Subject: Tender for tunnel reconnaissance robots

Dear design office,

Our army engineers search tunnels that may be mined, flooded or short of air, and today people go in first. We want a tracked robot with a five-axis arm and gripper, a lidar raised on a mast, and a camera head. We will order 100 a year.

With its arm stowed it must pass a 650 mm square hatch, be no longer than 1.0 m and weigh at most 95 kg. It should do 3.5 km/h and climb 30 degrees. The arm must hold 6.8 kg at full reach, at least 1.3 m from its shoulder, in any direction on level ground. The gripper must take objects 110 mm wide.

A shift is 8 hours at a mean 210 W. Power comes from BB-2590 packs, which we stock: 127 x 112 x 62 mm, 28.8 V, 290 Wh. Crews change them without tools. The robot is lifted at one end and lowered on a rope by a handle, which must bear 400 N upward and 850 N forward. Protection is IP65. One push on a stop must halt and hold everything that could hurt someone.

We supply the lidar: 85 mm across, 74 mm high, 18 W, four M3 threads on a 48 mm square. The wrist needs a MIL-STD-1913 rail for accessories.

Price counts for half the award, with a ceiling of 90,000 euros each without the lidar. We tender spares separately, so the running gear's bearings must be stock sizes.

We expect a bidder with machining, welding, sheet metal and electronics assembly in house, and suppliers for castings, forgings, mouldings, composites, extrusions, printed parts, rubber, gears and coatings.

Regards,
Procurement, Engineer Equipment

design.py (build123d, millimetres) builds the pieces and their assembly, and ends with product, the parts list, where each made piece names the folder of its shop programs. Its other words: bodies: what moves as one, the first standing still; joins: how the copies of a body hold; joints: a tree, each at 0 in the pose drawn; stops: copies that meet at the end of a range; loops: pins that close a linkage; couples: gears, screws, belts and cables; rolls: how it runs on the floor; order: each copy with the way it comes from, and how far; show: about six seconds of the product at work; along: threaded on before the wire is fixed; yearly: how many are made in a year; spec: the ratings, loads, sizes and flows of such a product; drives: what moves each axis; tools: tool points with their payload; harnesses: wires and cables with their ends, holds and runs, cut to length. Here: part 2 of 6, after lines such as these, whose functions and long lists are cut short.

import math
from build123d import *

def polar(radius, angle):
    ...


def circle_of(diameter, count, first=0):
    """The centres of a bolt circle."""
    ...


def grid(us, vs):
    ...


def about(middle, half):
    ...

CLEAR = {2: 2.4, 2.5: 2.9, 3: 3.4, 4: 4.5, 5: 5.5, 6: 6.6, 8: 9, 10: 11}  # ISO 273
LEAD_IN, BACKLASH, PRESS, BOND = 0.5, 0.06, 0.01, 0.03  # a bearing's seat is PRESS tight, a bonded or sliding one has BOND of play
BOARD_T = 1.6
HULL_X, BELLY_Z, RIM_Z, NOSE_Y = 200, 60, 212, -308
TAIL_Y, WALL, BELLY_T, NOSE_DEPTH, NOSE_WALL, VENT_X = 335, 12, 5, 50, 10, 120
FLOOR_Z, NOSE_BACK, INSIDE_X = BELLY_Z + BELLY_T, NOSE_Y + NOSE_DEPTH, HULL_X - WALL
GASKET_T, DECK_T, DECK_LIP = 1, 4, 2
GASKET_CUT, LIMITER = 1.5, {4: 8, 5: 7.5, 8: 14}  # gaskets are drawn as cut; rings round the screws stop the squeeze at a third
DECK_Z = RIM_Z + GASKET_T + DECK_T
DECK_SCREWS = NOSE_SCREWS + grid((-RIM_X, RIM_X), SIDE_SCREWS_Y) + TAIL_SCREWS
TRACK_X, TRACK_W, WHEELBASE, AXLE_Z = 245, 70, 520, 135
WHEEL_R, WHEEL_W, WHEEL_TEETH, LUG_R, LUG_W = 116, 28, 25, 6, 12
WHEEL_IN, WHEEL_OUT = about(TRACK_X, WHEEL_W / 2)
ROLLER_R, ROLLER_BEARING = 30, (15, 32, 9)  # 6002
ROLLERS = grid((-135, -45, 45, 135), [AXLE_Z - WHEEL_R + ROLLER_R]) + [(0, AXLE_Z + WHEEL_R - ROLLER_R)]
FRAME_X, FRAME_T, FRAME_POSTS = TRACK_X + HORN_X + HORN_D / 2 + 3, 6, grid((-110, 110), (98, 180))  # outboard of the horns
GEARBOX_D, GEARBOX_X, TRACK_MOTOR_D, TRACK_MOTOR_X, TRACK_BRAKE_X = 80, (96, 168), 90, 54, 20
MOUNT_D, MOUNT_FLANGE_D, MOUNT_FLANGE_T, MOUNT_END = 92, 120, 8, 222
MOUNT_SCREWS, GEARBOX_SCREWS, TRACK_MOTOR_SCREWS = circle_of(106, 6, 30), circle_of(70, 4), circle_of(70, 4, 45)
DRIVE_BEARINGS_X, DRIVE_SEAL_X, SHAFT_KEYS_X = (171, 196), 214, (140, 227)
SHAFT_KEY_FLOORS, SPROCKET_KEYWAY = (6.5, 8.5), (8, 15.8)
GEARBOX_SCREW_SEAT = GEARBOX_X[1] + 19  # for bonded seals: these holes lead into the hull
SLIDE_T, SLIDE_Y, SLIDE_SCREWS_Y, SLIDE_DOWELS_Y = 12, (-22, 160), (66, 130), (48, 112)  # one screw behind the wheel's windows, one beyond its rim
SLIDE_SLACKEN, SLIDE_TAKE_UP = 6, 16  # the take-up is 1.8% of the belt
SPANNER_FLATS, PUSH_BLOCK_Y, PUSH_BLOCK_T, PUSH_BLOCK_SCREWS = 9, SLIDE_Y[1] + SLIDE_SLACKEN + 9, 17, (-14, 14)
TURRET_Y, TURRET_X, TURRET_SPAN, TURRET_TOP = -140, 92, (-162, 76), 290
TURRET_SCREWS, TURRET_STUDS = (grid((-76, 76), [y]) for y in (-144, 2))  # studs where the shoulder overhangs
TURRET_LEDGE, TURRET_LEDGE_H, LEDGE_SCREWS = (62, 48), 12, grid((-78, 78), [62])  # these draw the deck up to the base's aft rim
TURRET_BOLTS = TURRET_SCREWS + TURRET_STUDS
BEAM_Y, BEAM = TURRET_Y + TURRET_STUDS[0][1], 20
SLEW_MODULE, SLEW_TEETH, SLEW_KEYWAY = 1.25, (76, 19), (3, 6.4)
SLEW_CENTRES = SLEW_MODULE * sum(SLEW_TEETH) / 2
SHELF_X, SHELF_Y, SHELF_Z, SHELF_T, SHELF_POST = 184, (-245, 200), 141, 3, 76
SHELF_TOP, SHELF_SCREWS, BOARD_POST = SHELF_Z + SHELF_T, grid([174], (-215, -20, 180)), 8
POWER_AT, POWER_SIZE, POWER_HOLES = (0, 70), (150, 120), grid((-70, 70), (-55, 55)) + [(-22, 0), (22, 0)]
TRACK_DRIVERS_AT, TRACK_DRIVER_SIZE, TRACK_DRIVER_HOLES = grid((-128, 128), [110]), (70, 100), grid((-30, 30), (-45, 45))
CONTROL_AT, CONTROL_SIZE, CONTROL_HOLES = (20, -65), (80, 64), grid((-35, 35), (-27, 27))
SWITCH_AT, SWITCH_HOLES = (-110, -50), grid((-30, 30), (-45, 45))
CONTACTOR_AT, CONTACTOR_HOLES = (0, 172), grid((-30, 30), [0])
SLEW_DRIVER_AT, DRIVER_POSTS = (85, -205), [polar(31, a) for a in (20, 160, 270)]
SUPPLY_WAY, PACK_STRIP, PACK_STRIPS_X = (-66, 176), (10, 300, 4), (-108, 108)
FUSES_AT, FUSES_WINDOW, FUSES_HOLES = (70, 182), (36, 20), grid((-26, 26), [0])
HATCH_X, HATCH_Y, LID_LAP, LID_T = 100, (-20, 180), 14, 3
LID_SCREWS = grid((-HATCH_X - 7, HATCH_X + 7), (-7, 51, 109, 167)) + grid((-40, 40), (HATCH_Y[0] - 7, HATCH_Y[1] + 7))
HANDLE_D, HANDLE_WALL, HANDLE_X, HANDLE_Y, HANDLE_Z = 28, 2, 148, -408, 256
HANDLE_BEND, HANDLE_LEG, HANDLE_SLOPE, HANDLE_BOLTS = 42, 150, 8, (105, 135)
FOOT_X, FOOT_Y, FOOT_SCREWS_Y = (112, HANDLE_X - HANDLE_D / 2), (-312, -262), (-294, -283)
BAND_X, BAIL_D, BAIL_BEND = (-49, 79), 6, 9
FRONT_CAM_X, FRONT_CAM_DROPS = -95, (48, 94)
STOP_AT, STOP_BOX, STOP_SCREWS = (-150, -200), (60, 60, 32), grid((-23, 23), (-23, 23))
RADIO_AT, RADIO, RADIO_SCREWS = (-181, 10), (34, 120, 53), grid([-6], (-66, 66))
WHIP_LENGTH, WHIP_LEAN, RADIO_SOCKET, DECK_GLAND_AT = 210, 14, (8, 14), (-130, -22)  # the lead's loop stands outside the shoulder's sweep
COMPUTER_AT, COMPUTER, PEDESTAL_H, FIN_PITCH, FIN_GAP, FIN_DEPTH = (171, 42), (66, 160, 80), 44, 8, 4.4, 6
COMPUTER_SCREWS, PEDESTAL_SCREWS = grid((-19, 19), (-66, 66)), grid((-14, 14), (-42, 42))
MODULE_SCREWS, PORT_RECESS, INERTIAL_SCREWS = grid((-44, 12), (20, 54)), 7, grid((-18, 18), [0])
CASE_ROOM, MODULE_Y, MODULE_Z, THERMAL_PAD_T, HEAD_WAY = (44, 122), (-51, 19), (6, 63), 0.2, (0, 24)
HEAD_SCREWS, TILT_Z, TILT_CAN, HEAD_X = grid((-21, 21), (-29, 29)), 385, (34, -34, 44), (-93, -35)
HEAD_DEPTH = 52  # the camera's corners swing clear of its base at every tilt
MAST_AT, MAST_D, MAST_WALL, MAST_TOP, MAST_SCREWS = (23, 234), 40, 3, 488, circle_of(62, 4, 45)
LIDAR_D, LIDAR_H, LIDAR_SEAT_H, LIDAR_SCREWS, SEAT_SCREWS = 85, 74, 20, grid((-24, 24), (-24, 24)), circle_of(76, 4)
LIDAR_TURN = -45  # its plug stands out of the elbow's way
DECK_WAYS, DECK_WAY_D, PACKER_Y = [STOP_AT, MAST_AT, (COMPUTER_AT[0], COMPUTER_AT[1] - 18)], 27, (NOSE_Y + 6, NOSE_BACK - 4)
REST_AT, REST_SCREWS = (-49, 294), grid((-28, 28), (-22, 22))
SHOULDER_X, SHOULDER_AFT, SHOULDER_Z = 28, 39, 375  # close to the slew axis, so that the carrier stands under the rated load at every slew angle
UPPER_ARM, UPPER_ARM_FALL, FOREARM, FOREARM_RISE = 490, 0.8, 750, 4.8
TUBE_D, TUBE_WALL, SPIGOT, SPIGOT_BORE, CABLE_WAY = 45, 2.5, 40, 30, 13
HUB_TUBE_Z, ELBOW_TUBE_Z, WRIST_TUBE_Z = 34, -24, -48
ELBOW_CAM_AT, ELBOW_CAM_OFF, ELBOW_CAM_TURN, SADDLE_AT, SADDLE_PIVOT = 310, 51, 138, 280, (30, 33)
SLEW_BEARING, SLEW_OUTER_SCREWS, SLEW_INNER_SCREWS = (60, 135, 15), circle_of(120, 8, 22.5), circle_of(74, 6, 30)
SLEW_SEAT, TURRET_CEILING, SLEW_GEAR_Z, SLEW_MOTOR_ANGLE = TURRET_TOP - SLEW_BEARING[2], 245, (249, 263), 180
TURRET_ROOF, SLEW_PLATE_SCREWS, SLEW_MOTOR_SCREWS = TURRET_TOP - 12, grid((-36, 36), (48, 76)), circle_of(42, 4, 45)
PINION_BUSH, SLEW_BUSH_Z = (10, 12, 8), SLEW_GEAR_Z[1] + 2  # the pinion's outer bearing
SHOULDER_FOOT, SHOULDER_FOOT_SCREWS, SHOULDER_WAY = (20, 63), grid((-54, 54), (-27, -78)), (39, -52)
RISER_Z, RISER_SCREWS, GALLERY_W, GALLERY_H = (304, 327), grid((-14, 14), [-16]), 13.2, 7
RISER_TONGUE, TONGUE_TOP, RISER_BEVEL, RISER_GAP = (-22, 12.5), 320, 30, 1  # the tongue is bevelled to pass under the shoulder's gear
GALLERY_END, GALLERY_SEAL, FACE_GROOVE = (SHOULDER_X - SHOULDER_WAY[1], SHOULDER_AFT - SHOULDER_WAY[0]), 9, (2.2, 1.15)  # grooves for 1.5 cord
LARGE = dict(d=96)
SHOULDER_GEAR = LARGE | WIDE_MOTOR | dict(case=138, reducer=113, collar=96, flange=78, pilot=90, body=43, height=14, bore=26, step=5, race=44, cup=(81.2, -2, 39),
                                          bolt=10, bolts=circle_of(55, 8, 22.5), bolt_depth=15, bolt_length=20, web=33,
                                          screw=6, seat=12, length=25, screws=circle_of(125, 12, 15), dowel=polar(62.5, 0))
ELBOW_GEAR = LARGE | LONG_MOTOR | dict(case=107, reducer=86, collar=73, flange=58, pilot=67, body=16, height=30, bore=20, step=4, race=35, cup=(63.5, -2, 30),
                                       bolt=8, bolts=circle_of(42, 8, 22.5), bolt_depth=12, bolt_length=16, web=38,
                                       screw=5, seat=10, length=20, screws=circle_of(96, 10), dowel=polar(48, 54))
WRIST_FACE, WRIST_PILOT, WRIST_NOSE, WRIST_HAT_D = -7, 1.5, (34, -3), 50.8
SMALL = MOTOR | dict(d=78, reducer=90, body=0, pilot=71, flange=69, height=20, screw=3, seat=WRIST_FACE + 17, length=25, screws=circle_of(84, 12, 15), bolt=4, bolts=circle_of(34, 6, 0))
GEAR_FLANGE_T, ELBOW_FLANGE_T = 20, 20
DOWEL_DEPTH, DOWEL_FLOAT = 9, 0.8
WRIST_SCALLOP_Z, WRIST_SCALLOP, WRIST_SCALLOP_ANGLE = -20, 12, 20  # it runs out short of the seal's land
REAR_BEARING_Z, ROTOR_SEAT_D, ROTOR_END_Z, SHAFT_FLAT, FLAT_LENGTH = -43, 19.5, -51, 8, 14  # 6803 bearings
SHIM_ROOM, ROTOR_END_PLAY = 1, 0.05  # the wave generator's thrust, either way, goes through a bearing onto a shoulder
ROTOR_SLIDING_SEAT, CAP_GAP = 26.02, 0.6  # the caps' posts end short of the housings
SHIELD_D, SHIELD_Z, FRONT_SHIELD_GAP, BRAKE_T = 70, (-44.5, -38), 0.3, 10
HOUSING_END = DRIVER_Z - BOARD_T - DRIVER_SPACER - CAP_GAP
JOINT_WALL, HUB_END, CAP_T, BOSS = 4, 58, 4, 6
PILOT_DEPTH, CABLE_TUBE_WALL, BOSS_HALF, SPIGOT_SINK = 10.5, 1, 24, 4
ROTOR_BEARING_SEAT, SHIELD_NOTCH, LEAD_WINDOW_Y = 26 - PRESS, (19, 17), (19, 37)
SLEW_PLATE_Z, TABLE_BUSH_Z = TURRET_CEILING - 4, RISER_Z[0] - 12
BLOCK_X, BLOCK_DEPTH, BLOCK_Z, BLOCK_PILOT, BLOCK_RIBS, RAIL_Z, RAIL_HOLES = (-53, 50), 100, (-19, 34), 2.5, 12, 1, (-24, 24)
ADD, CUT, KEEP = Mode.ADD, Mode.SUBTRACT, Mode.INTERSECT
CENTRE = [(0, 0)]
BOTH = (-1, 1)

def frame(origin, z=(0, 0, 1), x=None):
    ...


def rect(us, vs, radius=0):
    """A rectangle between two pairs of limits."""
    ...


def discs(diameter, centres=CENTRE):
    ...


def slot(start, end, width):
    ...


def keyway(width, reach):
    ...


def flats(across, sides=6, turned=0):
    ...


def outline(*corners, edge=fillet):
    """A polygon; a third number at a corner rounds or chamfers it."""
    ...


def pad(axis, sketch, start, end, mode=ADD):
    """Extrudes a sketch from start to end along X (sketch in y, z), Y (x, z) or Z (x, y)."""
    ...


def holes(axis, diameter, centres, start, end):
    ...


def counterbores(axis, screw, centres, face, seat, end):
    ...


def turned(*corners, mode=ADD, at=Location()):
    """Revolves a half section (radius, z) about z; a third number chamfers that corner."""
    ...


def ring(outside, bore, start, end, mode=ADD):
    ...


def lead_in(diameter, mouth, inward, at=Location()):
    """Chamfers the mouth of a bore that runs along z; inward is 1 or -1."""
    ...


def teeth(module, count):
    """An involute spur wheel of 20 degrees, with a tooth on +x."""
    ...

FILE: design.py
def make_drive_shaft():
    tail, (inner, outer) = SHAFT_KEYS_X[0] - 3, DRIVE_BEARINGS_X
    with BuildPart() as part:
        turned((0, tail), (9.99, tail, 1), (9.99, inner), (12.5, inner, LEAD_IN), (12.5, inner + 15), (15, inner + 15), (15, outer), (12.5, outer),
               (12.5, WHEEL_OUT, 1), (0, WHEEL_OUT))  # 25 k6 for the 6205 bearings
        holes("Z", 8, CENTRE, WHEEL_OUT - 20, WHEEL_OUT)
        pad("X", slot((0, SHAFT_KEYS_X[0] + 3), (0, SHAFT_KEYS_X[0] + 22), 5.97), SHAFT_KEY_FLOORS[0], 11, CUT)  # DIN 6885, 6 x 6 x 25, P9
        pad("X", slot((0, SHAFT_KEYS_X[1] + 4), (0, SHAFT_KEYS_X[1] + 24), 7.97), SHAFT_KEY_FLOORS[1], 13, CUT)  # DIN 6885, 8 x 7 x 28, P9
    return part.part


def make_drive_mount():
    face, flange, shoulder, pilot = GEARBOX_X[1], HULL_X + MOUNT_FLANGE_T, DRIVE_BEARINGS_X[1] + 15, MOUNT_D / 2 - 0.03
    with BuildPart() as part:
        turned((26 - PRESS / 2, face, LEAD_IN), (pilot, face, 1), (pilot, HULL_X - 7), (pilot - 1.5, HULL_X - 7), (pilot - 1.5, HULL_X - 4), (pilot, HULL_X - 4),
               (pilot, HULL_X), (MOUNT_FLANGE_D / 2, HULL_X), (MOUNT_FLANGE_D / 2, flange, 1), (29, flange), (29, MOUNT_END, 1),
               (20, MOUNT_END, LEAD_IN), (20, DRIVE_SEAL_X), (18, DRIVE_SEAL_X), (18, shoulder), (26 - PRESS / 2, shoulder))
        holes("Z", CLEAR[6], MOUNT_SCREWS, HULL_X, flange)
        counterbores("Z", 5, GEARBOX_SCREWS, flange, GEARBOX_SCREW_SEAT, face)
    return part.part


def make_track_gearbox():
    start, end = GEARBOX_X
    with BuildPart() as part:
        turned((7.2, start), (GEARBOX_D / 2, start, 1), (GEARBOX_D / 2, end, 1), (25.98, end), (25.98, DRIVE_BEARINGS_X[0]), (21, DRIVE_BEARINGS_X[0]),
               (21, end), (17.55, end), (17.55, start + 40), (30, start + 40), (30, start + 30), (7.2, start + 30))
        holes("Z", 5, GEARBOX_SCREWS, end - 12, end)
        holes("Z", 5, TRACK_MOTOR_SCREWS, start, start + 12)
    return part.part


def make_track_gearbox_output():
    with BuildPart() as part:
        pad("Z", discs(59), GEARBOX_X[0] + 30.05, GEARBOX_X[0] + 39.95)
        pad("Z", discs(35), GEARBOX_X[0] + 35, GEARBOX_X[1])
        holes("Z", 20, CENTRE, SHAFT_KEYS_X[0] - 4, GEARBOX_X[1])
        pad("Z", keyway(6, 12.8), SHAFT_KEYS_X[0] - 4, GEARBOX_X[1], CUT)
    return part.part


def make_track_gearbox_sun():
    with BuildPart() as part:
        pad("Z", discs(14.2), GEARBOX_X[0] + 2, GEARBOX_X[0] + 29.5)
        pad("Z", discs(10) & rect((-5, 4), (-5, 5)), GEARBOX_X[0], GEARBOX_X[0] + 22, CUT)
    return part.part


def make_track_motor():
    with BuildPart() as part:
        turned((5.05, TRACK_MOTOR_X), (TRACK_MOTOR_D / 2, TRACK_MOTOR_X, 2), (TRACK_MOTOR_D / 2, GEARBOX_X[0], 2), (29, GEARBOX_X[0]),
               (29, TRACK_MOTOR_X + 8), (5.05, TRACK_MOTOR_X + 8))
        holes("Z", CLEAR[5], TRACK_MOTOR_SCREWS, TRACK_MOTOR_X, GEARBOX_X[0])
        turned((0, TRACK_BRAKE_X), (22, TRACK_BRAKE_X, 1), (22, TRACK_BRAKE_X + 10), (29, TRACK_BRAKE_X + 10, 1), (29, TRACK_MOTOR_X), (5.05, TRACK_MOTOR_X),
               (5.05, TRACK_BRAKE_X + 3), (0, TRACK_BRAKE_X + 3))  # brake and encoder
    return part.part


def make_track_motor_rotor():
    with BuildPart() as part:
        pad("Z", discs(10), TRACK_BRAKE_X + 3.1, GEARBOX_X[0] + 1)
        pad("Z", discs(57), TRACK_MOTOR_X + 10, GEARBOX_X[0] - 4)
        pad("Z", discs(10) & rect((-5, 4), (-5, 5)), GEARBOX_X[0], GEARBOX_X[0] + 22)
    return part.part


def make_idler_axle():
    seat = HULL_X + SLIDE_T
    with BuildPart() as part:
        turned((0, HULL_X + 0.5), (10, HULL_X + 0.5, 1), (10, seat - 2.5), (8.9, seat - 2.5), (8.9, seat), (16, seat), (16, WHEEL_OUT - 30),
               (12.5, WHEEL_OUT - 30), (12.5, WHEEL_OUT - 0.2, 1), (0, WHEEL_OUT - 0.2))  # M20 x 1.5 into the slide
        holes("Z", 8, CENTRE, WHEEL_OUT - 20, WHEEL_OUT)
        for side in BOTH:
            pad("Z", rect((side * 13.5, side * 17), (-16, 16)), seat, seat + SPANNER_FLATS, CUT)
    return part.part


def make_tensioner_slide():
    with BuildPart() as part:
        pad("Z", rect(SLIDE_Y, (-22, 22), 8), HULL_X, HULL_X + SLIDE_T)
        holes("Z", 20, CENTRE, HULL_X, HULL_X + SLIDE_T)
        for pair in zip(SLIDE_DOWELS_Y, SLIDE_SCREWS_Y):  # the dowels guide it and take the wheel's blows
            pad("Z", slot((min(pair) - SLIDE_SLACKEN, 0), (max(pair) + SLIDE_TAKE_UP, 0), 10.1), HULL_X, HULL_X + SLIDE_T, CUT)
    return part.part


def make_tensioner_block():
    with BuildPart() as part:
        pad("Z", rect(about(PUSH_BLOCK_Y, 8), (-22, 22), 3), HULL_X, HULL_X + PUSH_BLOCK_T)
        holes("Z", CLEAR[6], grid([PUSH_BLOCK_Y], PUSH_BLOCK_SCREWS), HULL_X, HULL_X + PUSH_BLOCK_T)
        holes("X", 8, [(0, HULL_X + PUSH_BLOCK_T / 2)], *about(PUSH_BLOCK_Y, 8))
    return part.part


def make_side_frame():
    low, high = ROLLERS[0][1] - 11, ROLLERS[-1][1] + 11
    with BuildPart() as part:
        pad("X", outline((-165, 76, 8), (-147, low, 8), (147, low, 8), (165, 76, 8), (165, 195, 20), (25, high, 20), (-25, high, 20), (-165, 195, 20)), -FRAME_T / 2, FRAME_T / 2)
        for y in (-64, 0, 64):
            pad("X", rect(about(y, 24), (76, 194), 10), -FRAME_T, FRAME_T, CUT)
        for (fore, _), (aft, _) in zip(ROLLERS[:3], ROLLERS[1:4]):  # arches let stones lift the belt between the rollers
            pad("X", rect((fore + 14, aft - 14), about(low, 22), 18), -FRAME_T, FRAME_T, CUT)
        for y in about(0, WHEELBASE / 2 - SLIDE_SCREWS_Y[1] + 2):  # a key reaches the tensioner's aft screw through the front one
            pad("X", slot((y, 88), (y, 170), 22), -FRAME_T, FRAME_T, CUT)
        holes("X", CLEAR[8], ROLLERS + FRAME_POSTS, -FRAME_T, FRAME_T)
    return part.part


def make_frame_post():
    """Screwed onto a stud in the hull's side, with a bar through its cross hole."""
    with BuildPart() as part:
        turned((0, HULL_X), (12, HULL_X, LEAD_IN), (12, FRAME_X, LEAD_IN), (0, FRAME_X))
        for end, inward in ((HULL_X, 1), (FRAME_X, -1)):
            holes("Z", 8, CENTRE, end, end + inward * 19)
        holes("X", 6, [(0, TRACK_X)], -12, 12)
    return part.part


def make_roller():
    groove, root, (_, outside, width) = LUG_W / 2 + 1, ROLLER_R - LUG_R - 1.5, ROLLER_BEARING
    seat = outside / 2 - 0.04  # acetal wants a tighter fit than metal
    with BuildPart() as part:
        turned((seat, WHEEL_IN, LEAD_IN), (ROLLER_R, WHEEL_IN, 1), (ROLLER_R, TRACK_X - groove), (root, TRACK_X - groove), (root, TRACK_X + groove),
               (ROLLER_R, TRACK_X + groove), (ROLLER_R, WHEEL_OUT, 1), (seat, WHEEL_OUT, LEAD_IN), (seat, WHEEL_OUT - width), (14, WHEEL_OUT - width),
               (14, WHEEL_IN + width), (seat, WHEEL_IN + width))
    return part.part


def make_roller_axle():
    end, journal = WHEEL_IN - 0.2, ROLLER_BEARING[0] / 2
    with BuildPart() as part:
        turned((0, end), (journal, end, LEAD_IN), (journal, WHEEL_OUT), (9.5, WHEEL_OUT), (9.5, FRAME_X, LEAD_IN), (0, FRAME_X))
        holes("Z", 8, CENTRE, FRAME_X - 19, FRAME_X)
        holes("Z", 6, CENTRE, end, end + 15)
    return part.part


# ---------------------------------------------------------------- Shelf and boards


def round_about(middle, centres):
    return [(middle[0] + u, middle[1] + v) for u, v in centres]


def plate(size, radius=0, middle=(0, 0)):
    return rect(about(middle[0], size[0] / 2), about(middle[1], size[1] / 2), radius)


def make_hull_beam():
    """Sawn to the width of the welded hull."""
    with BuildPart() as part:
        pad("X", rect(about(BEAM_Y, BEAM / 2), (RIM_Z - BEAM, RIM_Z)), -INSIDE_X, INSIDE_X)
        holes("Z", CLEAR[8], round_about((0, TURRET_Y), TURRET_STUDS), RIM_Z - BEAM, RIM_Z)
        for side in BOTH:
            holes("X", 8, [(BEAM_Y, RIM_Z - BEAM / 2)], side * INSIDE_X, side * (INSIDE_X - 18))
    return part.part


def make_shelf():
    with BuildPart() as part:
        pad("Z", rect((-SHELF_X, SHELF_X), SHELF_Y, 8), SHELF_Z, SHELF_TOP)
        holes("Z", CLEAR[4], [(side * x, y) for side in BOTH for x, y in SHELF_SCREWS], SHELF_Z, SHELF_TOP)
        boards = [(POWER_AT, POWER_HOLES), (CONTROL_AT, CONTROL_HOLES), (SWITCH_AT, SWITCH_HOLES), *[(at, TRACK_DRIVER_HOLES) for at in TRACK_DRIVERS_AT]]
        holes("Z", 3, [hole for at, centres in boards for hole in round_about(at, centres)], SHELF_Z, SHELF_TOP)
        holes("Z", 2.5, round_about(SLEW_DRIVER_AT, [(-v, u) for u, v in DRIVER_POSTS]), SHELF_Z, SHELF_TOP)
        holes("Z", 3, round_about(CONTACTOR_AT, CONTACTOR_HOLES) + round_about(FUSES_AT, FUSES_HOLES), SHELF_Z, SHELF_TOP)
        pad("Z", plate([size + 1 for size in FUSES_WINDOW], 3, FUSES_AT), SHELF_Z, SHELF_TOP, CUT)
        holes("Z", 36, [SUPPLY_WAY], SHELF_Z, SHELF_TOP)
    return part.part

def make_shelf_post():
    with BuildPart() as part:
        pad("Z", flats(8), 0, SHELF_POST)
        pad("Z", discs(4), -BELLY_T, 0)
        holes("Z", 4, CENTRE, SHELF_POST - 10, SHELF_POST)
    return part.part


def grommet(hole, lip, panel):
    (bore, rim), seat = about(hole / 2, lip), hole / 2
    with BuildPart() as part:
        turned((bore, -2), (rim, -2), (rim, 0), (seat, 0), (seat, panel), (rim, panel), (rim, panel + 2), (bore, panel + 2))
    return part.part


def make_shelf_grommet():
    return grommet(36, 3, SHELF_T)


def make_deck_grommet():
    return grommet(DECK_WAY_D, 2, DECK_T)


def make_pack_strip():
    """Under the shelf: holds a row of packs down in the tray."""
    with BuildPart() as part:
        pad("Z", rect(about(0, PACK_STRIP[0] / 2), (0, PACK_STRIP[1])), -PACK_STRIP[2], 0)
    return part.part


def bare_board(size, centres):
    with BuildPart() as part:
        pad("Z", plate(size, 3), 0, BOARD_T)
        holes("Z", 3.2, centres, 0, BOARD_T)
    return part.part


def make_power_board():
    return bare_board(POWER_SIZE, POWER_HOLES)


def make_control_board():
    return bare_board(CONTROL_SIZE, CONTROL_HOLES)


def make_track_driver():
    return bare_board(TRACK_DRIVER_SIZE, TRACK_DRIVER_HOLES)


def make_network_switch():
    with BuildPart() as part:
        pad("Z", plate((70, 100), 4), 0, 2)
        pad("Z", plate((66, 78), 2), 2, 16)
        holes("Z", CLEAR[3], SWITCH_HOLES, 0, 2)
    return part.part


def make_fuse_block():
    """Its fuses are drawn from above; its leads hang under the shelf."""
    with BuildPart() as part:
        pad("Z", slot(*FUSES_HOLES, 10), 0, 3)
        pad("Z", plate((44, 28), 3), 0, 20)
        pad("Z", plate(FUSES_WINDOW, 3), -6, 0)
        holes("Z", CLEAR[3], FUSES_HOLES, 0, 3)
    return part.part


def make_contactor():
    with BuildPart() as part:
        pad("Z", slot(*CONTACTOR_HOLES, 14), 0, 3)
        pad("Z", plate((46, 30), 4), 0, 30)
        pad("Z", discs(5, grid((-12, 12), [0])), 30, 39)
        holes("Z", CLEAR[3], CONTACTOR_HOLES, 0, 3)
    return part.part


# ---------------------------------------------------------------- Deck


def make_deck():
    low = DECK_Z - DECK_T
    with BuildPart() as part:
        pad("Z", rect(about(0, HULL_X + DECK_LIP), (NOSE_Y - DECK_LIP, TAIL_Y + DECK_LIP), 5), low, DECK_Z)
        pad("Z", rect((-HATCH_X, HATCH_X), HATCH_Y, 12), low, DECK_Z, CUT)
        pad("Z", rect(about(0, TURRET_X - 5), (NOSE_BACK, BEAM_Y - BEAM / 2 - 4), 12), low, DECK_Z, CUT)  # for the slew motor, and to reach its driver
        holes("Z", CLEAR[5], DECK_SCREWS, low, DECK_Z)
        holes("Z", CLEAR[8], round_about((0, TURRET_Y), TURRET_BOLTS), low, DECK_Z)
        holes("Z", CLEAR[5], grid([side * sum(FOOT_X) / 2 for side in BOTH], FOOT_SCREWS_Y), low, DECK_Z)
        holes("Z", 4, round_about(RADIO_AT, RADIO_SCREWS) + round_about(COMPUTER_AT, PEDESTAL_SCREWS), low, DECK_Z)
        holes("Z", 4, LID_SCREWS + round_about(STOP_AT, STOP_SCREWS) + round_about((0, TURRET_Y), LEDGE_SCREWS), low, DECK_Z)
        holes("Z", 4, round_about(MAST_AT, MAST_SCREWS) + round_about(REST_AT, REST_SCREWS), low, DECK_Z)
        holes("Z", DECK_WAY_D, DECK_WAYS, low, DECK_Z)
        holes("Z", 12, [DECK_GLAND_AT], low, DECK_Z)  # M12 x 1.5
    return part.part


def make_deck_gasket():
    top = RIM_Z + GASKET_CUT
    with BuildPart() as part:
        pad("Z", rect((-HULL_X, HULL_X), (NOSE_Y, TAIL_Y), 2), RIM_Z, top)
        for ys in ((NOSE_BACK, BEAM_Y - BEAM / 2), (BEAM_Y + BEAM / 2, TAIL_Y - WALL)):
            pad("Z", rect((-INSIDE_X, INSIDE_X), ys, 3), RIM_Z, top, CUT)
        holes("Z", LIMITER[5], DECK_SCREWS, RIM_Z, top)
        holes("Z", LIMITER[8], round_about((0, TURRET_Y), TURRET_BOLTS), RIM_Z, top)
        for side in BOTH:
            pad("Z", rect([side * x for x in FOOT_X], PACKER_Y, 3), RIM_Z, top, CUT)
    return part.part


def make_foot_packer():
    """Lies in the deck's gasket, so that the handle's foot is screwed down on metal."""
    with BuildPart() as part:
        pad("Z", rect(about(0, (FOOT_X[1] - FOOT_X[0]) / 2), PACKER_Y, 3), RIM_Z, RIM_Z + GASKET_T)
        holes("Z", CLEAR[5], grid([0], FOOT_SCREWS_Y), RIM_Z, RIM_Z + GASKET_T)
    return part.part


def lid_outline(hole):
    return rect(about(0, HATCH_X + LID_LAP), (HATCH_Y[0] - LID_LAP, HATCH_Y[1] + LID_LAP), 14) - discs(hole, LID_SCREWS)


def make_lid():
    with BuildPart() as part:
        pad("Z", lid_outline(CLEAR[4]), DECK_Z + GASKET_T, DECK_Z + GASKET_T + LID_T)
    return part.part


def make_lid_gasket():
    with BuildPart() as part:
        pad("Z", lid_outline(LIMITER[4]) - rect((-HATCH_X, HATCH_X), HATCH_Y, 12), DECK_Z, DECK_Z + GASKET_CUT)
    return part.part


def make_handle():
    with BuildPart() as part:
        with BuildLine() as path:
            FilletPolyline((-HANDLE_X, HANDLE_LEG), (-HANDLE_X, 0), (HANDLE_X, 0), (HANDLE_X, HANDLE_LEG), radius=HANDLE_BEND)
        with BuildSketch(Plane(path.line @ 0, z_dir=path.line % 0)):
            Circle(HANDLE_D / 2)
            Circle(HANDLE_D / 2 - HANDLE_WALL, mode=CUT)
        sweep(path=path.line)
        holes("X", CLEAR[6], grid(HANDLE_BOLTS, [0]), -HULL_X, HULL_X)
    return part.part


def make_handle_plug():
    """Closes the tube's end, and keeps the bolts from crushing it."""
    seat = HANDLE_D / 2 - HANDLE_WALL - 0.15
    with BuildPart() as part:
        turned((0, HANDLE_BOLTS[0] - 10), (seat, HANDLE_BOLTS[0] - 10, 1), (seat, HANDLE_LEG), (HANDLE_D / 2, HANDLE_LEG), (HANDLE_D / 2, HANDLE_LEG + 3, 1.5),
               (0, HANDLE_LEG + 3))
        holes("X", CLEAR[6], grid([0], HANDLE_BOLTS), -HANDLE_D, HANDLE_D)
    return part.part


def make_handle_foot():
    half = (FOOT_X[1] - FOOT_X[0]) / 2
    with BuildPart() as part:
        pad("X", outline((FOOT_Y[0], DECK_Z), (FOOT_Y[1], DECK_Z), (FOOT_Y[1], DECK_Z + 32, 6), (FOOT_Y[0], DECK_Z + 32, 6)), -half, half)
        holes("X", 6, round_about((HANDLE_Y, HANDLE_Z), [polar(along, -HANDLE_SLOPE) for along in HANDLE_BOLTS]), -half, half)
        holes("Z", CLEAR[5], grid([0], FOOT_SCREWS_Y), DECK_Z, DECK_Z + 32)
    return part.part


def bail_corners():
    half = (BAND_X[1] - BAND_X[0]) / 2
    return [(-half - 8, 0), (-half + 10, 0), (-half + 24, -10), (half - 24, -10), (half - 10, 0), (half + 8, 0)]


def make_tether_bail():
    """Only guides a fibre-optic tether clear of the tracks: the robot is towed and lowered by its handle."""
    with BuildPart() as part:
        with BuildLine() as path:
            FilletPolyline(*bail_corners(), radius=BAIL_BEND)
        with BuildSketch(Plane(path.line @ 0, z_dir=path.line % 0)):
            Circle(BAIL_D / 2)
        sweep(path=path.line)
    return part.part


def make_band_clamp():
    with BuildPart() as part:
        for band, mode in ((0.7, ADD), (0, CUT)):
            with BuildSketch(Plane.YZ):
                Circle(HANDLE_D / 2 + band)
                with Locations((0, -(HANDLE_D + BAIL_D) / 2)):
                    Circle(BAIL_D / 2 + band)
                angle = math.degrees(math.asin((HANDLE_D - BAIL_D) / (HANDLE_D + BAIL_D)))
                (a, b), (c, d) = polar(HANDLE_D / 2 + band, -angle), polar(BAIL_D / 2 + band, -angle)
                Polygon((-a, b), (-c, d - (HANDLE_D + BAIL_D) / 2), (c, d - (HANDLE_D + BAIL_D) / 2), (a, b), align=None)
            extrude(amount=4.5, both=True, mode=mode)
    return part.part


def make_stop_box():
    with BuildPart() as part:
        pad("Z", plate(STOP_BOX, 5), 0, STOP_BOX[2])
        holes("Z", 48, CENTRE, 0, STOP_BOX[2] - 4)
        holes("Z", 22, CENTRE, 0, STOP_BOX[2])  # IEC 60947-5-1, M22 x 1
        counterbores("Z", 4, STOP_SCREWS, STOP_BOX[2], STOP_BOX[2] - 6, 0)
    return part.part


def make_stop_switch():
    with BuildPart() as part:
        turned((0, -24), (9, -24), (9, -8), (11, -8), (11, 0), (17, 0), (17, 11, 1), (8, 11), (8, 14), (20, 14, 1), (20, 18, 1.5), (0, 18))
    return part.part


def whip_foot():
    return Pos(-8, -10, RADIO[2] + 2) * Rot(0, -WHIP_LEAN, 0)


def make_radio():
    with BuildPart() as part:
        pad("Z", plate(RADIO, 4), 0, RADIO[2])
        for y in range(-44, 45, 8):
            pad("X", rect(about(y, 2), (8, RADIO[2] - 8)), RADIO[0] / 2 - 2, RADIO[0] / 2, CUT)
        turned((0, -6), (7.5, -6), (7.5, 0), (5.5, 0), (5.5, 8), (0, 8), at=whip_foot())  # TNC socket
        pad("Z", discs(12, [RADIO_SOCKET]), RADIO[2], RADIO[2] + 9)  # M12 socket
        holes("Y", 8, [(7, 17)], -RADIO[1] / 2, -RADIO[1] / 2 + 6)
        pad("Z", slot(*RADIO_SCREWS, 14), 0, 4)
        holes("Z", CLEAR[4], RADIO_SCREWS, 0, 4)
    return part.part


def make_radio_lamp():
    with BuildPart() as part:
        turned((0, -6), (4, -6), (4, 0), (5.5, 0), (5.5, 4, 2.5), (0, 4))
    return part.part


def make_whip_antenna():
    with BuildPart() as part:
        turned((5.5, 0), (7, 0), (7, 14, 1), (4.5, 14), (4.5, 48), (6, 56), (6, WHIP_LENGTH, 2), (0, WHIP_LENGTH), (0, 8.5), (5.5, 8.5))
    return part.part


def make_straight_plug():
    with BuildPart() as part:
        turned((6, 1), (7.5, 1), (7.5, 12, 1), (6.5, 12), (6.5, 20), (4.5, 28), (0, 28), (0, 9), (6, 9))
    return part.part


def make_angled_plug():
    """The cable leaves toward +x."""
    with BuildPart() as part:
        turned((6, 1), (7.5, 1), (7.5, 12, 1), (6, 12), (6, 36, 2), (0, 36), (0, 9), (6, 9))
        pad("X", discs(10, [(0, 29)]), 0, 16)
    return part.part


def make_computer_pedestal():
    with BuildPart() as part:
        pad("Z", plate((44, 100), 8), 0, PEDESTAL_H - 6)
        pad("Z", plate((52, COMPUTER[1] - 14), 6), PEDESTAL_H - 6, PEDESTAL_H)
        pad("Z", plate((36, 70), 12), 0, PEDESTAL_H, CUT)
        counterbores("Z", 4, PEDESTAL_SCREWS, PEDESTAL_H, PEDESTAL_H - 5, 0)
        holes("Z", 4, COMPUTER_SCREWS, PEDESTAL_H - 6, PEDESTAL_H)
    return part.part


def make_computer_case():
    width, length, height = COMPUTER
    with BuildPart() as part:
        with BuildSketch():
            Rectangle(width, length)
            chamfer(vertices(), 3)
            with GridLocations(FIN_PITCH, length, 7, 2):
                SlotOverall(2 * FIN_DEPTH, FIN_GAP, rotation=90, mode=CUT)
            with GridLocations(width, FIN_PITCH, 2, 18):
                SlotOverall(2 * FIN_DEPTH, FIN_GAP, mode=CUT)
            RectangleRounded(*CASE_ROOM, 9, mode=CUT)
        extrude(amount=height)
        holes("Z", 5, COMPUTER_SCREWS, 0, height)
        counterbores("X", 3, MODULE_SCREWS, width / 2, width / 2 - FIN_DEPTH - 1, CASE_ROOM[0] / 2)
        holes("Y", 12, [(0, height / 2)], length / 2 - 19, length / 2)  # M12 x 1 for the lidar's socket
        holes("Y", 20, [(0, height / 2)], length / 2 - PORT_RECESS, length / 2)
    return part.part


def make_computer_lid():
    with BuildPart() as part:
        pad("Z", plate((COMPUTER[0] - 2 * FIN_DEPTH, COMPUTER[1] - 2 * FIN_DEPTH), 4), 0, 4)
        holes("Z", CLEAR[4], COMPUTER_SCREWS, 0, 4)
        holes("Z", 3, HEAD_SCREWS, 0, 4)
        holes("Z", 16, [HEAD_WAY], 0, 4)
    return part.part


def make_computer_module():
    """Four screws draw its heat spreader onto the finned wall."""
    face = CASE_ROOM[0] / 2 - THERMAL_PAD_T
    with BuildPart() as part:
        pad("X", rect(MODULE_Y, MODULE_Z), face - 40, face)
        holes("X", 3, MODULE_SCREWS, face - 8, face)
    return part.part


def make_thermal_pad():
    with BuildPart() as part:
        pad("X", rect(MODULE_Y, MODULE_Z) - discs(CLEAR[3], MODULE_SCREWS), CASE_ROOM[0] / 2 - THERMAL_PAD_T, CASE_ROOM[0] / 2)
    return part.part


def make_panel_socket():
    with BuildPart() as part:
        pad("Z", discs(12), -7, 12)
        pad("Z", flats(15), 0, 3)
    return part.part


def make_head_base():
    with BuildPart() as part:
        pad("Z", plate((52, 70), 4), 0, 9)
        holes("Z", 36.1, CENTRE, 2, 9)
        holes("Z", 40.1, CENTRE, 2, 6)
        counterbores("Z", 3, HEAD_SCREWS, 9, 5, 0)
    return part.part


def make_head_yoke():
    height = TILT_Z - (DECK_Z + PEDESTAL_H + COMPUTER[2] + 4)
    with BuildPart() as part:
        turned((0, 2.05), (20, 2.05), (20, 5.95), (18, 5.95), (18, 9.5), (24, 9.5), (24, 16, 2), (12, 16), (12, height), (0, height))
        diameter, start, end = TILT_CAN
        turned((0, start + 16), (8.05, start + 16), (8.05, start + 10), (6.05, start + 10), (6.05, start), (diameter / 2, start, 1), (diameter / 2, end, 1.5), (0, end),
               at=frame((0, 0, height), (1, 0, 0)))
    return part.part


def make_head_camera():
    """Half a turn of pan swings it out over the track, where it looks ahead past the arm."""
    with BuildPart() as part:
        pad("X", plate((HEAD_DEPTH, 44), 10), *HEAD_X)
        pad("X", discs(12), HEAD_X[1], TILT_CAN[1] + 11)
        pad("X", discs(16), TILT_CAN[1] + 10.05, TILT_CAN[1] + 15.95)
        holes("Y", 22, [(HEAD_X[0] + 16, 0)], *about(HEAD_DEPTH / 2, 3))
        holes("Y", 15, [(HEAD_X[1] - 14, 0)], *about(HEAD_DEPTH / 2, 3))
    return part.part


def mast_flange(diameter):
    turned((MAST_D / 2 - 4, 0), (diameter / 2, 0, LEAD_IN), (diameter / 2, 5, 1), (MAST_D / 2 + 4, 5), (MAST_D / 2 + 4, 30, 1),
           (MAST_D / 2 + 0.1, 30, LEAD_IN), (MAST_D / 2 + 0.1, 5), (MAST_D / 2 - 4, 5))
    holes("X", 4, [(0, 18)], -MAST_D, MAST_D)


def make_mast_foot():
    with BuildPart() as part:
        mast_flange(76)
        holes("Z", CLEAR[4], MAST_SCREWS, 0, 5)
    return part.part


def make_mast_head():
    with BuildPart() as part:
        mast_flange(90)
        pad("Z", discs(CLEAR[4], SEAT_SCREWS).rotate(Axis.Z, LIDAR_TURN), 0, 5, CUT)
    return part.part


def make_mast_tube():
    with BuildPart() as part:
        ring(MAST_D, MAST_D - 2 * MAST_WALL, DECK_Z + 5, MAST_TOP - 5)
        holes("X", CLEAR[4], grid([0], (DECK_Z + 18, MAST_TOP - 18)), -MAST_D, MAST_D)
    return part.part


def make_lidar_seat():
    """The lidar's heat sink, with the inertial unit in its hollow."""
    with BuildPart() as part:
        turned((28, 0), (45, 0, LEAD_IN), (45, LIDAR_SEAT_H, 2), (0, LIDAR_SEAT_H), (0, LIDAR_SEAT_H - 6), (28, LIDAR_SEAT_H - 6))
        counterbores("Z", 3, LIDAR_SCREWS, 0, LIDAR_SEAT_H - 7, LIDAR_SEAT_H)  # Ouster OS1
        holes("Z", 4, SEAT_SCREWS, 0, 11)
        holes("Z", 3, INERTIAL_SCREWS, LIDAR_SEAT_H - 6, LIDAR_SEAT_H)
    return part.part


def make_inertial_unit():
    with BuildPart() as part:
        pad("Z", plate((44, 24), 4), -3, 0)
        pad("Z", plate((26, 24), 2), -10, 0)
        holes("Z", CLEAR[3], INERTIAL_SCREWS, -3, 0)
    return part.part


def lidar_fins(start, end):
    with BuildSketch() as gaps:
        with PolarLocations(LIDAR_D / 2, 36):
            Rectangle(11, 3.6)
    pad("Z", gaps.sketch, start, end, CUT)


def make_lidar_base():
    with BuildPart() as part:
        turned((0, 0), (LIDAR_D / 2, 0), (LIDAR_D / 2, 12), (37.5, 21), (0, 21))
        lidar_fins(3, 21)
        pad("Y", rect((-11, 11), (1, 20), 3), 30, LIDAR_D / 2 + 3)
        pad("Y", discs(12, [(0, 11)]), LIDAR_D / 2, LIDAR_D / 2 + 12)
        holes("Z", 3, LIDAR_SCREWS, 0, 7)
    return part.part


def make_lidar_window():
    with BuildPart() as part:
        pad("Z", discs(72), 21, LIDAR_H - 22)
    return part.part


def make_lidar_cap():
    with BuildPart() as part:
        turned((0, LIDAR_H - 22), (LIDAR_D / 2 - 1, LIDAR_H - 22, 2), (LIDAR_D / 2, LIDAR_H, 1), (0, LIDAR_H))
        lidar_fins(LIDAR_H - 14, LIDAR_H)
    return part.part


def make_arm_rest():
    fall = (REST_AT[1] - TURRET_Y - SHOULDER_AFT) * math.tan(math.radians(UPPER_ARM_FALL))
    height = round(SHOULDER_Z - fall - TUBE_D / 2 - DECK_Z - 0.5, 1)
    with BuildPart() as part:
        pad("Z", plate((72, 58), 6), 0, 6)
        pad("Y", outline((-36, 6), (36, 6), (30, height, 6), (-30, height, 6)), -13, 13)
        pad("Y", outline((-30, 0), (30, 0), (25, height - 6), (-25, height - 6)), -9, 9, CUT)
        holes("Z", CLEAR[4], REST_SCREWS, 0, 6)
    return part.part


# ---------------------------------------------------------------- Action cameras: GoPro mounts, 3 mm fingers and M5 thumbscrews
FINGER_PITCH, ACTION_LENS, ACTION_SCREEN = 6.3, (15, 37), ((-26, -9), (26, 44))


def mount_fingers(axis, pivot, root, middle, count):
    """Two or three fingers from root to pivot, side by side along axis."""
    (u, v), (_, foot) = pivot, root
    for k in range(count):
        centre = middle + (k - (count - 1) / 2) * FINGER_PITCH
        pad(axis, (discs(15, [pivot]) + rect(about(u, 7.5), (v, foot))) - discs(CLEAR[5], [pivot]), *about(centre, 1.5))


def half_clamp(bore, side, hole):
    """Half of a clamp on a tube along y, above or below its split."""
    ears = grid(about(0, bore / 2 + 9), [0])
    pad("Y", (flats(bore + 10, 8, 22.5) + plate((bore + 30, 16), 2)) & rect(about(0, bore), (side * 0.5, side * bore)), -10, 10)
    holes("Y", bore, CENTRE, -10, 10)
    holes("Z", hole, ears, -8, 8)


def make_tube_strap():
    with BuildPart() as part:
        half_clamp(TUBE_D, -1, CLEAR[4])
    return part.part


def make_handle_strap():
    with BuildPart() as part:
        half_clamp(HANDLE_D, -1, CLEAR[4])
    return part.part


def make_camera_hanger():
    with BuildPart() as part:
        half_clamp(HANDLE_D, 1, 5)
        pad("Z", plate((18, 20), 3), HANDLE_D / 2 + 3, FRONT_CAM_DROPS[0] - 9)
        pad("Z", rect((-7.9, 7.9), (-12, -8.05)), FRONT_CAM_DROPS[0] - 14, FRONT_CAM_DROPS[0] + 13)  # the link hangs against this lug
        mount_fingers("X", (0, FRONT_CAM_DROPS[0]), (0, FRONT_CAM_DROPS[0] - 10), 0, 3)
    return part.part


def make_camera_saddle():
    with BuildPart() as part:
        pad("Z", plate((18, 20), 2, (SADDLE_PIVOT[0], 0)), 12, SADDLE_PIVOT[1] - 8)
        half_clamp(TUBE_D, 1, 5)
        mount_fingers("X", (0, SADDLE_PIVOT[1]), (0, SADDLE_PIVOT[1] - 9), SADDLE_PIVOT[0], 3)
    return part.part


def make_camera_link():
    length = FRONT_CAM_DROPS[1] - FRONT_CAM_DROPS[0]
    with BuildPart() as part:
        pad("Z", plate((16, 16), 2), 9, length - 9)
        turned((0, 14), (12, 14, 4), (12, length - 14, 4), (0, length - 14))
        mount_fingers("X", (0, 0), (0, 10), 0, 2)
        mount_fingers("Y", (0, length), (0, length - 10), 0, 3)
    return part.part


def make_action_camera():
    """Looks toward -y, and stands over its finger joint."""
    with BuildPart() as part:
        pad("Y", rect((-31, 31), (8.5, 53), 6), -14, 12)
        chamfer(part.edges().filter_by(Plane.XZ), 1.5)
        pad("Y", plate((28, 28), 6, ACTION_LENS), -20, -13)
        pad("Y", plate((22, 22), 4, ACTION_LENS), -20, -17, CUT)
        pad("Y", rect(*ACTION_SCREEN, 1.5), -14, -13, CUT)
        pad("Y", rect((-24, 24), (15, 47), 2), 11.5, 12, CUT)
        pad("Z", discs(12, [(-17, -1)]), 52, 54.5)
        mount_fingers("X", (0, 0), (0, 9), 0, 2)
    return part.part


def make_action_camera_lens():
    with BuildPart() as part:
        pad("Y", plate((22, 22), 4, ACTION_LENS), -19.5, -17)
        pad("Y", discs(14, [ACTION_LENS]) - discs(9, [ACTION_LENS]), -19.5, -18, CUT)
    return part.part


def make_action_camera_screen():
    with BuildPart() as part:
        pad("Y", rect(*ACTION_SCREEN, 1.5), -14, -13)
    return part.part


def make_thumbscrew():
    with BuildPart() as part:
        turned((0, -21), (2.5, -21), (2.5, 0), (5, 0), (5, 26), (10, 28), (10, 38, 1), (0, 38))
        holes("Z", 10, circle_of(23, 3), 26, 38)
    return part.part


def make_dome_nut():
    with BuildPart() as part:
        pad("Z", flats(8), 0, 4)
        turned((0, 4), (3.75, 4), (3.75, 10, 2.4), (0, 10))
        holes("Z", 5, CENTRE, 0, 7.5)
    return part.part


def make_clamp_lever():
    with BuildPart() as part:
        turned((0, -16), (2, -16), (2, 0), (3.8, 0), (3.8, 11, 1), (0, 11))
        pad("X", discs(5, [(0, 7.5)]), 0, 11)
        pad("X", slot((0, 7.5), (-34, -18), 5), 8, 11)
    return part.part


# ---------------------------------------------------------------- Turret


def slew_motor_side(centres):
    return [polar(math.hypot(u, v), math.degrees(math.atan2(v, u)) + SLEW_MOTOR_ANGLE) for u, v in centres]


def make_turret_base():
    (front, back), boss = TURRET_SPAN, TURRET_STUDS[0][1] - 13
    pinion = slew_motor_side([(0, SLEW_CENTRES)])
    with BuildPart() as part:
        pad("Z", outline(*[(x, y, 8) for x, y in ((-TURRET_X, front), (TURRET_X, front), (TURRET_X, back), (-TURRET_X, back))], edge=chamfer), DECK_Z, TURRET_TOP)
        half = [(64, front + 5, 10), (64, front + 31, 10), (TURRET_X - 5, front + 31, 10), (TURRET_X - 5, boss, 10), (56, boss, 10), (56, back - 5, 10)]
        pad("Z", outline(*half, *[(-x, y, r) for x, y, r in reversed(half)]), DECK_Z, TURRET_CEILING, CUT)
        pad("Z", rect((-62, 62), (front + 5, front + 70), 10), TURRET_CEILING, TURRET_ROOF, CUT)
        for side in BOTH:
            pad("Z", rect((side * TURRET_LEDGE[0], side * 2 * TURRET_X), (TURRET_LEDGE[1], 2 * back), 10), DECK_Z + TURRET_LEDGE_H, TURRET_TOP, CUT)
        holes("Z", CLEAR[4], LEDGE_SCREWS, DECK_Z, DECK_Z + TURRET_LEDGE_H)
        holes("Z", 102, CENTRE, TURRET_CEILING, SLEW_BUSH_Z)
        holes("Z", 90, CENTRE, SLEW_BUSH_Z, SLEW_SEAT)
        holes("Z", 100, CENTRE, SLEW_SEAT - 1, SLEW_SEAT)
        holes("Z", SLEW_BEARING[1] + 0.1, CENTRE, SLEW_SEAT, TURRET_TOP)
        lead_in(SLEW_BEARING[1] + 0.1, TURRET_TOP, -1)
        holes("Z", 54, pinion, TURRET_CEILING, SLEW_GEAR_Z[0])
        holes("Z", 30, pinion, TURRET_CEILING, SLEW_BUSH_Z)
        holes("Z", PINION_BUSH[1] - 2 * PRESS, pinion, SLEW_BUSH_Z, SLEW_SEAT)
        holes("Z", 6, SLEW_OUTER_SCREWS, SLEW_SEAT - 15, SLEW_SEAT)
        holes("Z", 4, slew_motor_side(SLEW_PLATE_SCREWS), TURRET_CEILING, TURRET_CEILING + 11)
        counterbores("Z", 8, TURRET_SCREWS, TURRET_TOP, TURRET_ROOF, DECK_Z)
        holes("Z", 8, TURRET_STUDS, DECK_Z, DECK_Z + 20)
    return part.part


def make_slew_bearing_outer():
    _, outside, width = SLEW_BEARING
    with BuildPart() as part:
        turned((48.05, 0), (outside / 2, 0, LEAD_IN), (outside / 2, width, LEAD_IN), (48.05, width), (48.05, 11), (51.55, 7.5), (48.05, 4))
        counterbores("Z", 6, SLEW_OUTER_SCREWS, width, width - 6.5, 0)
    return part.part


def make_slew_bearing_inner():
    bore, _, width = SLEW_BEARING
    with BuildPart() as part:
        turned((bore / 2, 0, LEAD_IN), (48, 0), (48, 4), (51.5, 7.5), (48, 11), (48, width + 1), (bore / 2, width + 1, LEAD_IN))
        holes("Z", CLEAR[6], SLEW_INNER_SCREWS, 0, width + 1)
    return part.part


def make_slew_wheel():
    low, high = SLEW_GEAR_Z
    with BuildPart() as part:
        pad("Z", teeth(SLEW_MODULE, SLEW_TEETH[0]), low, high)
        turned((0, high), (43, high), (43, SLEW_SEAT, LEAD_IN), (29.97, SLEW_SEAT), (29.97, SLEW_SEAT + 3, LEAD_IN), (0, SLEW_SEAT + 3))
        holes("Z", 50, CENTRE, low, SLEW_SEAT + 3)
        counterbores("Z", 6, SLEW_INNER_SCREWS, low, low + 7, SLEW_SEAT)
    return part.part


def make_slew_pinion():
    with BuildPart() as part:
        pad("Z", teeth(SLEW_MODULE, SLEW_TEETH[1]), *SLEW_GEAR_Z)
        holes("Z", 10, CENTRE, *SLEW_GEAR_Z)
        pad("Z", keyway(*SLEW_KEYWAY), *SLEW_GEAR_Z, CUT)  # DIN 6885, 3 x 3
    return part.part


def make_slew_motor_plate():
    """Its tongue carries the turret's slip ring."""
    with BuildPart() as part:
        half = [(16, -16, 12), (16, 30, 8), (43, 30, 8), (43, 84, 8)]
        pad("Z", outline(*half, *[(-x, y, r) for x, y, r in reversed(half)]), SLEW_PLATE_Z, TURRET_CEILING)
        holes("Z", 28.2, [(0, SLEW_CENTRES)], SLEW_PLATE_Z, TURRET_CEILING)
        holes("Z", CLEAR[4], SLEW_PLATE_SCREWS + round_about((0, SLEW_CENTRES), SLEW_MOTOR_SCREWS), SLEW_PLATE_Z, TURRET_CEILING)
        bus_ring_seat(SLEW_PLATE_Z, TURRET_CEILING)
    return part.part


def make_slew_motor():
    face = TURRET_CEILING - 4
    with BuildPart() as part:
        turned((0, face - 92), (20, face - 92, 1), (20, face - 76), (23, face - 76), (23, face - 50), (26, face - 50), (26, face, 1), (14, face), (14, face + 3),
               (5.05, face + 3), (5.05, face - 12), (0, face - 12))
        holes("Z", 4, SLEW_MOTOR_SCREWS, face - 10, face)
    return part.part


def make_slew_motor_shaft():
    with BuildPart() as part:
        pad("Z", discs(10 - BOND), TURRET_CEILING - 15.9, SLEW_BUSH_Z + PINION_BUSH[2])
        pad("Z", keyway(SLEW_KEYWAY[0] - BOND, SLEW_KEYWAY[1] - 0.2), SLEW_GEAR_Z[0] + 1, SLEW_GEAR_Z[1] - 1)
    return part.part


def shoulder_foot():
    """Where the shoulder's housing stands, about the slew axis: left and right edge, fore and aft edge, and its screws."""
    return (SHOULDER_X + GEAR_FLANGE_T + 0.5, SHOULDER_X - housing_end(SHOULDER_GEAR), about(SHOULDER_AFT, SHOULDER_FOOT[1]),
            [(SHOULDER_X - z, SHOULDER_AFT - y) for y, z in SHOULDER_FOOT_SCREWS])

def make_turntable():
    low, top, (left, right, (fore, aft), foot_screws) = TURRET_TOP + 1, RISER_Z[0], shoulder_foot()
    with BuildPart() as part:
        pad("Z", discs(140) + outline(polar(70, -62), (right, fore, 4), (right, aft, 4), (left, aft, 4), polar(70, 114)), low, top)
        turned((0, low - 3), (29.97, low - 3, LEAD_IN), (29.97, low), (0, low))
        holes("Z", CABLE_WAY, CENTRE, low - 3, top)
        holes("Z", 6, SLEW_INNER_SCREWS, low, top)
        holes("Z", 4, RISER_SCREWS, low - 3, top)
        counterbores("Z", 6, foot_screws, low - 3, low + 6.5, top)
    return part.part


def gallery(half):
    """The outline so far from the wires' way from the slew axis to the shoulder."""
    return slot((0, 0), GALLERY_END, 2 * half)


def riser_bevel():
    """The place of the tongue's bevel; its z points at the shoulder's axis."""
    return Pos(0, SHOULDER_AFT, SHOULDER_Z) * Rot(-RISER_BEVEL, 0, 0) * Pos(0, 0, -SHOULDER_GEAR["case"] / 2 - RISER_GAP)


def make_shoulder_riser():
    """Carries the shoulder over the turntable, and roofs the wires' gallery, with an O-ring in each face."""
    (low, top), (left, right, (fore, aft), foot_screws), (width, depth), (tip, edge) = RISER_Z, shoulder_foot(), FACE_GROOVE, RISER_TONGUE
    way, groove = gallery(GALLERY_W / 2), gallery(GALLERY_SEAL + width / 2) - gallery(GALLERY_SEAL - width / 2)
    with BuildPart() as part:
        pad("Z", outline((tip, fore, 8), (right, fore, 4), (right, aft, 4), (left, aft, 4), (left, edge, 7), (tip, edge, 12)), low, top)
        pad("Z", rect((tip, left), (fore, aft)), TONGUE_TOP, top, CUT)
        extrude(riser_bevel() * rect((tip, left), about(0, 25)), amount=top - low, mode=CUT)
        pad("Z", way, low, low + GALLERY_H, CUT)
        pad("Z", groove, low, low + depth, CUT)
        pad("Z", discs(19.5 + width, [GALLERY_END]) - discs(19.5 - width, [GALLERY_END]), top - depth, top, CUT)
        holes("Z", CABLE_WAY, [GALLERY_END], low, top)
        holes("Z", CLEAR[4], RISER_SCREWS, low, top)
        holes("Z", CLEAR[6], foot_screws, low, top)
    return part.part


def make_gallery_o_ring():
    path = gallery(GALLERY_SEAL).face().outer_wire()
    with BuildPart() as part:
        with BuildSketch(Plane(path @ 0, z_dir=path % 0)):
            Circle(0.75)
        sweep(path=path)
    return part.part


# ---------------------------------------------------------------- Pitch joints


def housing_end(size):
    return HOUSING_END - size["stack"] - size["twin"]


def tube_spigot(size, z, way_z, way_depth=16):
    """A spigot along y for an arm tube, bonded and screwed, with the cable's way into it."""
    face = size["d"] / 2 + BOSS
    turned((0, face), (TUBE_D / 2 - TUBE_WALL - 0.1, face), (TUBE_D / 2 - TUBE_WALL - 0.1, face + SPIGOT, 1), (0, face + SPIGOT), at=frame((0, 0, z), (0, 1, 0)))
    holes("Y", SPIGOT_BORE, [(0, z)], face - SPIGOT_SINK, face + SPIGOT)
    holes("Y", CABLE_WAY, [(0, way_z)], face - way_depth, face)
    holes("X", 5, [(face + SPIGOT / 2, z)], -TUBE_D, TUBE_D)


def barrel(size, start, end, boss):
    pad("Z", discs(size["d"]), start, end)
    with BuildSketch() as section:
        Circle(size["d"] / 2)
        add(rect(about(0, BOSS_HALF), (0, size["d"] / 2 + BOSS)))
        fillet([v for v in section.vertices() if abs(abs(v.X) - BOSS_HALF) < 0.01 and v.Y < size["d"] / 2], 10)
    pad("Z", section.sketch, *boss)


def brake_screws(size):
    return circle_of(size["brake"] - 6, 3, 30)


def reducer_seat(size):
    """The pilot's bore, the threads and the dowel's slot."""
    middle = Vector(size["dowel"])
    holes("Z", size["pilot"], CENTRE, -PILOT_DEPTH, 0)
    lead_in(size["pilot"], 0, -1)
    holes("Z", size["screw"], size["screws"], size["seat"] - size["length"] - 3, 0)
    pad("Z", slot(*about(middle, middle.normalized() * DOWEL_FLOAT), 4 + BOND), -PILOT_DEPTH, 0, CUT)


def motor_room(size):
    """Seats for the front bearing, the stator, the end shield and the cap."""
    bore, bearing_z, shield, stator = size["d"] / 2 - JOINT_WALL, size["bearing"], SHIELD_Z[1] - size["stack"], size["stator"]
    holes("Z", 23, CENTRE, bearing_z, 0)
    holes("Z", ROTOR_SLIDING_SEAT, CENTRE, bearing_z, bearing_z + 5 + SHIM_ROOM)
    holes("Z", stator - 4, CENTRE, size["winding"][1], bearing_z)
    holes("Z", stator + 0.06, CENTRE, shield, size["winding"][1])
    holes("Z", SHIELD_D, CENTRE, shield - 4, shield)
    holes("Z", 2 * bore, CENTRE, housing_end(size), shield - 4)
    for diameter, mouth in ((ROTOR_SLIDING_SEAT, bearing_z), (stator + 0.06, shield), (2 * bore, housing_end(size))):
        lead_in(diameter, mouth, 1)
    holes("Z", 2.5, DRIVER_POSTS, shield, shield + 8)


def gear_flange(diameter, lug, start, end):
    with BuildSketch() as section:
        Circle(diameter / 2)
        add(lug)
        fillet([v for v in section.vertices() if lug.face().is_inside(v) and min(v.distance_to(corner) for corner in lug.vertices()) > 1], 8.5)
    pad("Z", section.sketch, start, end)


def cable_well(size, corner):
    pad("Z", rect((-13, 13), (15, 43), corner), SHIELD_Z[1] - size["stack"] - 4, -18, CUT)


def make_shoulder_housing():
    """x points down to its foot, y forward. The wide motor goes in from the reducer's side; a wall carries its rear bearing, brake and driver."""
    size, r, (thick, half), (back, front) = SHOULDER_GEAR, LARGE["d"] / 2, SHOULDER_FOOT, SHIELD_Z
    end, bore, stator = housing_end(size), 2 * (r - JOINT_WALL), size["stator"]
    with BuildPart() as part:
        foot = [(0, r), (r - thick, r, 10), (r - thick, half), (r, half)]
        pad("Z", discs(2 * r) + outline(*foot, *[(x, -y, *radius) for x, y, *radius in reversed(foot)]), end, 0)
        gear_flange(size["case"], rect((0, r), (-half, half)), -GEAR_FLANGE_T, 0)
        reducer_seat(size)
        for diameter, floor in ((stator + 0.06, size["winding"][0]), (stator - 4, front), (ROTOR_BEARING_SEAT, REAR_BEARING_Z), (23, back)):
            holes("Z", diameter, CENTRE, floor, 0)
        holes("Z", bore, CENTRE, end, back)
        for diameter, mouth, inward in ((stator + 0.06, -PILOT_DEPTH, -1), (ROTOR_BEARING_SEAT, front, -1), (bore, end, 1)):
            lead_in(diameter, mouth, inward)
        pad("Z", rect(about(0, SHIELD_NOTCH[0]), LEAD_WINDOW_Y, 7.5), back, front, CUT)
        holes("Z", 2.5, DRIVER_POSTS + brake_screws(size), back, front)
        turned((0, -r), (CABLE_WAY / 2, -r), (CABLE_WAY / 2, -6), (0, -2.1), mode=CUT, at=frame((0, *SHOULDER_WAY), LEFT))
        holes("X", 6, SHOULDER_FOOT_SCREWS, r, r - 16)
    return part.part


def make_elbow_housing():
    with BuildPart() as part:
        barrel(LARGE, housing_end(ELBOW_GEAR), 0, about(ELBOW_TUBE_Z, BOSS_HALF))
        gear_flange(ELBOW_GEAR["case"], rect(about(0, BOSS_HALF), (0, LARGE["d"] / 2 + BOSS)), -ELBOW_FLANGE_T, 0)
        reducer_seat(ELBOW_GEAR)
        motor_room(ELBOW_GEAR)
        cable_well(ELBOW_GEAR, 9.5)
        tube_spigot(LARGE, ELBOW_TUBE_Z, ELBOW_TUBE_Z - 7)
    return part.part


def make_wrist_housing():
    """The reducer's flange lies inside the wrist block, whose seal runs on it."""
    r, pilot, (nose, tip), boss = SMALL["reducer"] / 2, (SMALL["pilot"] - BOND) / 2, WRIST_NOSE, about(WRIST_TUBE_Z, BOSS_HALF)
    with BuildPart() as part:
        barrel(SMALL, HOUSING_END, BLOCK_Z[0], (boss[0], BLOCK_Z[0]))
        ring(4 * r, 2 * r, boss[1], BLOCK_Z[0], CUT)
        scallop = Pos(-SMALL["d"] / 2, WRIST_SCALLOP_Z) * Rot(0, 0, WRIST_SCALLOP_ANGLE) * rect((-10, 0), (-WRIST_SCALLOP, 2))
        pad("X", scallop, *about(0, BOSS_HALF), CUT)
        turned((0, BLOCK_Z[0]), (r, BLOCK_Z[0]), (r, WRIST_FACE, 0.3), (pilot, WRIST_FACE), (pilot, WRIST_FACE + WRIST_PILOT, LEAD_IN),
               (nose / 2, WRIST_FACE + WRIST_PILOT), (nose / 2, tip), (0, tip))
        holes("Z", SMALL["screw"], SMALL["screws"], SMALL["seat"] - SMALL["length"] - 2, WRIST_FACE)
        motor_room(SMALL)
        tube_spigot(SMALL, WRIST_TUBE_Z, WRIST_TUBE_Z - 3)
    return part.part
